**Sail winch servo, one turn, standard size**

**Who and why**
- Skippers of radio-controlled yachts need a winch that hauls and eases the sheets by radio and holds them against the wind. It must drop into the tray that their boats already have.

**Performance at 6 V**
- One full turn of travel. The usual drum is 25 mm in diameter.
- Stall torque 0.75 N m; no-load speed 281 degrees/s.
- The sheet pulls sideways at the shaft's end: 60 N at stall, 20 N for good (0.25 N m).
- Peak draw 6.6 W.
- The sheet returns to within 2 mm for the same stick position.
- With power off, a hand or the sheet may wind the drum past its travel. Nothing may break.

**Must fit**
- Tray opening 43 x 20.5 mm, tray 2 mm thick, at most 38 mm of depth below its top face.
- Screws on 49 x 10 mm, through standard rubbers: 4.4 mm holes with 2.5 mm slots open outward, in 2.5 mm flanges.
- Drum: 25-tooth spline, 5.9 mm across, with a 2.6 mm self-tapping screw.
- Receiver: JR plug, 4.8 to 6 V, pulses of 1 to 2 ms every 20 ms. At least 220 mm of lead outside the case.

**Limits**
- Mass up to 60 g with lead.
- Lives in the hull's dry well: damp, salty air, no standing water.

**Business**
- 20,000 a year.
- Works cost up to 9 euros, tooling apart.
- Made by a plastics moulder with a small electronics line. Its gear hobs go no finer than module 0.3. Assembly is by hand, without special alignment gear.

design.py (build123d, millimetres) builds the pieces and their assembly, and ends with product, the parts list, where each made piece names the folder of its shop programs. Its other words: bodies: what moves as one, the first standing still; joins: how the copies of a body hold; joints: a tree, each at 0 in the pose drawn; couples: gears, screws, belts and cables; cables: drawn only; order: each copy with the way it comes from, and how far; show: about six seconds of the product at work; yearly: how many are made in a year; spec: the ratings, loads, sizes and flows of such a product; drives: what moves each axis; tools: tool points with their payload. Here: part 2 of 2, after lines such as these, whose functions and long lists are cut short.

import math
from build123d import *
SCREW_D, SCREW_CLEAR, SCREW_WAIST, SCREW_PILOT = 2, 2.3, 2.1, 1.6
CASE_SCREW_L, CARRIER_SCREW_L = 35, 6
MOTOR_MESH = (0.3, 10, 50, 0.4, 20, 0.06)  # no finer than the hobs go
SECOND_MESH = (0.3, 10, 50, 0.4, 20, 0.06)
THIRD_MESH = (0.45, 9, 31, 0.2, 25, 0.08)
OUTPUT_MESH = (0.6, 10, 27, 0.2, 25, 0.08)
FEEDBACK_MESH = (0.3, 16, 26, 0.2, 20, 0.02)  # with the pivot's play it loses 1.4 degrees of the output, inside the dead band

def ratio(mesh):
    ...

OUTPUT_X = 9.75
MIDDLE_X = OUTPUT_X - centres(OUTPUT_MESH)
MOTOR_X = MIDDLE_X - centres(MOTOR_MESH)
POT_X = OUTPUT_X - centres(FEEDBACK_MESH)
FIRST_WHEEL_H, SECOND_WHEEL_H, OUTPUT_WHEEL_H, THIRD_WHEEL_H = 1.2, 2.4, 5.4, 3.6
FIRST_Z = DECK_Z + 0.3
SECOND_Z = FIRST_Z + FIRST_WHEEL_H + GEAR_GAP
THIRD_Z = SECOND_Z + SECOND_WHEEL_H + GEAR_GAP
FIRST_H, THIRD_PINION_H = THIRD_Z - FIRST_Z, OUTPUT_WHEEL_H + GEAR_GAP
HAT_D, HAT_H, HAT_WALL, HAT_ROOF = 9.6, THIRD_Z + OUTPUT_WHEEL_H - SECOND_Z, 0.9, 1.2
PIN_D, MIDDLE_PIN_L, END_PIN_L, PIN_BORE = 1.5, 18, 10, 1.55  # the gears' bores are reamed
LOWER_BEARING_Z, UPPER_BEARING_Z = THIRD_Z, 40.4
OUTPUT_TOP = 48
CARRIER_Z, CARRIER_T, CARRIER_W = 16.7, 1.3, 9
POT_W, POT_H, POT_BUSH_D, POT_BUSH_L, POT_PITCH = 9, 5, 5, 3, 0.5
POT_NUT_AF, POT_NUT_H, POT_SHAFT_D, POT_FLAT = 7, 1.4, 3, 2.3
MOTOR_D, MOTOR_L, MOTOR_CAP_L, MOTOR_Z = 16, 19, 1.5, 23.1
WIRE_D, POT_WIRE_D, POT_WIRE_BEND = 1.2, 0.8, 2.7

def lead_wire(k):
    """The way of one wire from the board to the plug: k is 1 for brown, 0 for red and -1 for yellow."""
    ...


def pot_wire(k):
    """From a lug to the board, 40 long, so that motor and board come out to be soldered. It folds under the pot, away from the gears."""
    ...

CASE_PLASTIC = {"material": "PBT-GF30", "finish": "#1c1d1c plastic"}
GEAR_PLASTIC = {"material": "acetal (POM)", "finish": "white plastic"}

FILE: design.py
# Unfilled acetal would strip at stall, and nylon would swell and weaken in a wet hull; all teeth are greased
STRONG_GEAR_PLASTIC = {"material": "PBT-GF30", "finish": "white plastic"}
PIN_STEEL = {"material": "hardened steel, 60 HRC", "finish": "ground steel"}
MOTOR = "brushed DC motor 16 x 19, 6 V, 11000 rpm, stall 5.2 mN m at 1.15 A"
POT = "servo potentiometer 9 mm, 5k linear, 320 deg track, turns endlessly without stops, M5 bush, D shaft"
BEARING = "ball bearing MR106, 6 x 10 x 2.5, stainless"
JR_PLUG = "servo plug JR, 3 crimp sockets at 2.54, 3 A"
UP, DOWN = [0, 0, 1], [0, 0, -1]


def hinge(name, body, x, z):
    return {"name": name, "type": "hinge", "on": "case", "moves": body, "at": [x, 0, z], "axis": UP}


product = {
    "name": "Sail winch servo, one turn, two ball bearings",
    "yearly": 20000,
    "pieces": {
        "Bottom cover": {"folder": "bottom_cover", **CASE_PLASTIC},
        "Middle case": {"folder": "middle_case", **CASE_PLASTIC},
        "Top cover": {"folder": "top_cover", **CASE_PLASTIC},
        "Feedback carrier": {"folder": "feedback_carrier", **CASE_PLASTIC},
        "Label": {"folder": "label", "material": "PET", "finish": "#242426 plastic"},
        "Grommet": {"folder": "grommet", "material": "TPE", "finish": "black rubber"},
        "Motor pinion": {"folder": "motor_pinion", "material": "brass C360", "finish": "brass"},
        "First gear": {"folder": "first_gear", **GEAR_PLASTIC},
        "Second gear": {"folder": "second_gear", **STRONG_GEAR_PLASTIC},
        "Third gear": {"folder": "third_gear", **STRONG_GEAR_PLASTIC},
        "Output gear": {"folder": "output_gear", **STRONG_GEAR_PLASTIC},
        "Feedback pinion": {"folder": "feedback_pinion", **GEAR_PLASTIC},
        "Feedback wheel": {"folder": "feedback_wheel", **GEAR_PLASTIC},
        "Circuit board": {"folder": "circuit_board", "material": "FR4", "finish": "green plastic"},
        "Case screw": {"bought": f"TAPPING {SCREW_D}x{CASE_SCREW_L}"},
        "Carrier screw": {"bought": f"TAPPING {SCREW_D}x{CARRIER_SCREW_L}"},
        "Middle pin": {"bought": f"hardened and ground steel pin {PIN_D} h6 x {MIDDLE_PIN_L}, length +-0.05", **PIN_STEEL, "grams": 0.25},
        "End pin": {"bought": f"hardened and ground steel pin {PIN_D} h6 x {END_PIN_L}, length +-0.05", **PIN_STEEL, "grams": 0.14},
        "Bearing inner ring": {"bought": BEARING, "material": "stainless steel", "finish": "steel", "grams": 0.25},
        "Bearing outer ring": {"bought": BEARING, "material": "stainless steel", "finish": "steel", "grams": 0.45},
        "Motor can": {"bought": MOTOR, "material": "steel", "finish": "zinc steel", "grams": 18.5},
        "Motor shaft": {"bought": MOTOR, "material": "steel", "finish": "steel", "grams": 0.35},
        "Potentiometer body": {"bought": POT, "material": "zinc and plastic", "finish": "black plastic", "grams": 1.4,
                               "threads": [{"male": True, "d": POT_BUSH_D, "pitch": POT_PITCH, "from": [0, 0, 0.5], "to": [0, 0, POT_BUSH_L]}]},
        "Potentiometer shaft": {"bought": POT, "material": "brass", "finish": "brass", "grams": 0.45},
        "Potentiometer nut": {"bought": POT, "material": "nickel brass", "finish": "nickel", "grams": 0.25,
                              "threads": [{"male": False, "d": POT_BUSH_D, "pitch": POT_PITCH, "from": [0, 0, 0], "to": [0, 0, POT_NUT_H]}]},
        "Plug housing": {"bought": JR_PLUG, "material": "PA6", "finish": "#2a2a2a plastic", "grams": 0.2},
        "Plug contact": {"bought": JR_PLUG, "material": "phosphor bronze", "finish": "gold", "grams": 0.06},
    },
    "bodies": {
        "case": ["Middle case-1"],
        "output": ["Output gear-1", "Feedback pinion-1", "Bearing outer ring-1", "Bearing inner ring-2"],
        "third gear": ["Third gear-1"],
        "second gear": ["Second gear-1"],
        "first gear": ["First gear-1"],
        "rotor": ["Motor shaft-1", "Motor pinion-1"],
        "wiper": ["Potentiometer shaft-1", "Feedback wheel-1"],
    },
    # The feedback pinion is keyed in the output gear by two ribbed flats, and is shut in between that and the carrier
    # The potentiometer's nut is locked with a drop of lacquer, which has no join of its own
    "joins": [
        ["Motor can-1", "Middle case-1", "glue"],
        ["Motor can-1", "Circuit board-1", "solder"],
        ["Motor pinion-1", "Motor shaft-1", "press"],
        ["Middle pin-1", "Middle case-1", "press"],
        ["End pin-1", "Middle case-1", "press"],
        ["Bearing outer ring-1", "Output gear-1", "press"],
        ["Bearing inner ring-2", "Output gear-1", "press"],
        ["Feedback wheel-1", "Potentiometer shaft-1", "press"],
        ["Label-1", "Top cover-1", "glue"],
    ],
    "joints": [
        {**hinge("output", "output", OUTPUT_X, UPPER_BEARING_Z), "range": [-180, 180]},
        hinge("third gear", "third gear", MIDDLE_X, THIRD_Z + THIRD_PINION_H),
        hinge("second gear", "second gear", MOTOR_X, SECOND_Z + HAT_H),
        hinge("first gear", "first gear", MIDDLE_X, FIRST_Z + FIRST_WHEEL_H),
        hinge("motor", "rotor", MOTOR_X, MOTOR_Z),
        hinge("potentiometer", "wiper", POT_X, CARRIER_Z),
    ],
    "couples": [
        {"follows": "third gear", "drive": "output", "ratio": -ratio(OUTPUT_MESH), "between": ["Third gear-1", "Output gear-1"]},
        {"follows": "second gear", "drive": "third gear", "ratio": -ratio(THIRD_MESH), "between": ["Second gear-1", "Third gear-1"]},
        {"follows": "first gear", "drive": "second gear", "ratio": -ratio(SECOND_MESH), "between": ["First gear-1", "Second gear-1"]},
        {"follows": "motor", "drive": "first gear", "ratio": -ratio(MOTOR_MESH), "between": ["Motor pinion-1", "First gear-1"]},
        {"follows": "potentiometer", "drive": "output", "ratio": -1 / ratio(FEEDBACK_MESH),
         "between": ["Feedback wheel-1", "Feedback pinion-1"]},
    ],
    # At 6 V, less 0.3 in lead and bridge: 4.9 mN m x 232.5 x 66% = 0.75 N m at stall, a third of it for good; 11000 rpm / 232.5 = 47 rpm
    "drives": [{"joint": "output", "by": ["Motor can-1", "Motor shaft-1"], "rated": 0.25, "peak": 0.75, "speed": 281, "brake": False}],
    # The payload is no weight: it is the sheet's steady pull of 20 N, sideways at the rim of a 25 mm drum
    "tools": [{"on": "Output gear-1", "at": [OUTPUT_X, 0, OUTPUT_TOP], "payload_kg": 2}],
    # Supply rail: 4.8 to 6 V from the receiver's battery, 1.1 A at stall, by the red (+) and brown (-) wires, 26 AWG, to J1.
    # Logic rail: 3.3 V, about 1 mA, from the regulator U6, for the timer, the gates and the potentiometer
    # Command: a pulse of 1 to 2 ms every 20 ms, by the yellow wire to J1, for -180 to 180 degrees. Without pulses the bridge is off.
    # Motor: bridge Q2 to Q5 (5 A), its diagonals interlocked; the tabs are soldered into the board at M1, plus toward -y.
    # Potentiometer: three wires from its lugs to J2; the wiper sets the width of the timer U1's pulse.
    # There is no brake, fan, fuse or stop button, and the case isn't sealed: it belongs in the hull's dry well.
    "cables": [
        {"d": WIRE_D, "finish": "#5a2e1a plastic", "through": lead_wire(1)},
        {"d": WIRE_D, "finish": "#a8281e plastic", "through": lead_wire(0)},
        {"d": WIRE_D, "finish": "#d08c10 plastic", "through": lead_wire(-1)},
        {"d": POT_WIRE_D, "finish": "red plastic", "through": pot_wire(-1)},
        {"d": POT_WIRE_D, "finish": "yellow plastic", "through": pot_wire(0)},
        {"d": POT_WIRE_D, "finish": "blue plastic", "through": pot_wire(1)},
    ],
    "order": [
        {"put": ["Middle case-1"]},
        {"group": "sensor", "steps": [
            {"put": ["Feedback carrier-1"]},
            {"put": ["Potentiometer body-1", "Potentiometer shaft-1"], "from": DOWN, "travel": 10},
            {"put": ["Potentiometer nut-1"], "from": UP, "travel": 10},
            {"put": ["Feedback wheel-1"], "from": UP, "travel": 8},
            {"put": ["Feedback pinion-1"], "from": UP, "travel": 10}]},
        {"put": ["@sensor"], "from": DOWN, "travel": 35},
        {"put": ["Carrier screw-1", "Carrier screw-2"], "from": UP, "travel": 16},
        # Lead and sensor wires are soldered while the board is outside, with the grommet already threaded on the lead
        {"group": "drive", "steps": [
            {"put": ["Motor can-1", "Motor shaft-1"]},
            {"put": ["Motor pinion-1"], "from": UP, "travel": 5},
            {"put": ["Circuit board-1"], "from": DOWN, "travel": 5},
            {"put": ["Grommet-1"], "from": [1, 0, 0], "travel": 10}]},
        {"put": ["@drive"], "from": DOWN, "travel": 28},
        # The gears drop on one by one
        {"put": ["Middle pin-1", "End pin-1"], "from": UP, "travel": 16},
        {"put": ["First gear-1"], "from": UP, "travel": 18},
        {"put": ["Second gear-1"], "from": UP, "travel": 16},
        {"group": "output", "steps": [
            {"put": ["Output gear-1"]},
            {"put": ["Bearing inner ring-1", "Bearing outer ring-1"], "from": DOWN, "travel": 6}]},
        {"put": ["@output"], "from": UP, "travel": 14},
        {"put": ["Third gear-1"], "from": UP, "travel": 20},
        {"put": ["Bearing inner ring-2", "Bearing outer ring-2"], "from": UP, "travel": 10},
        {"put": ["Top cover-1"], "from": UP, "travel": 20},
        # Neutral and travel are trimmed on a servo tester, from below, while the board lies open
        {"put": ["Bottom cover-1"], "from": DOWN, "travel": 10},
        {"put": [f"Case screw-{k}" for k in (1, 2, 3, 4)], "from": DOWN, "travel": 40},
        {"put": ["Label-1"], "from": UP, "travel": 8},
        {"put": ["Plug housing-1", "Plug contact-1", "Plug contact-2", "Plug contact-3"], "from": UP, "travel": 10},
    ],
    "show": [
        {"move": {"output": 180}, "seconds": 1.2},
        {"move": {"output": -180}, "seconds": 2.2},
        {"move": {"output": 90}, "seconds": 1.7},
        {"move": {"output": 0}, "seconds": 0.9},
    ],
    "spec": {
        "grams": 50, "volts": 6, "watts": 6.6,
        "loads": [{"joint": "output", "newton_metres": 0.75},  # stall, and the sheet's pull that goes with it
                  {"on": "Output gear-1", "newtons": 60, "way": [1, 0, 0], "at": [OUTPUT_X, 0, OUTPUT_TOP]}],
    },
}
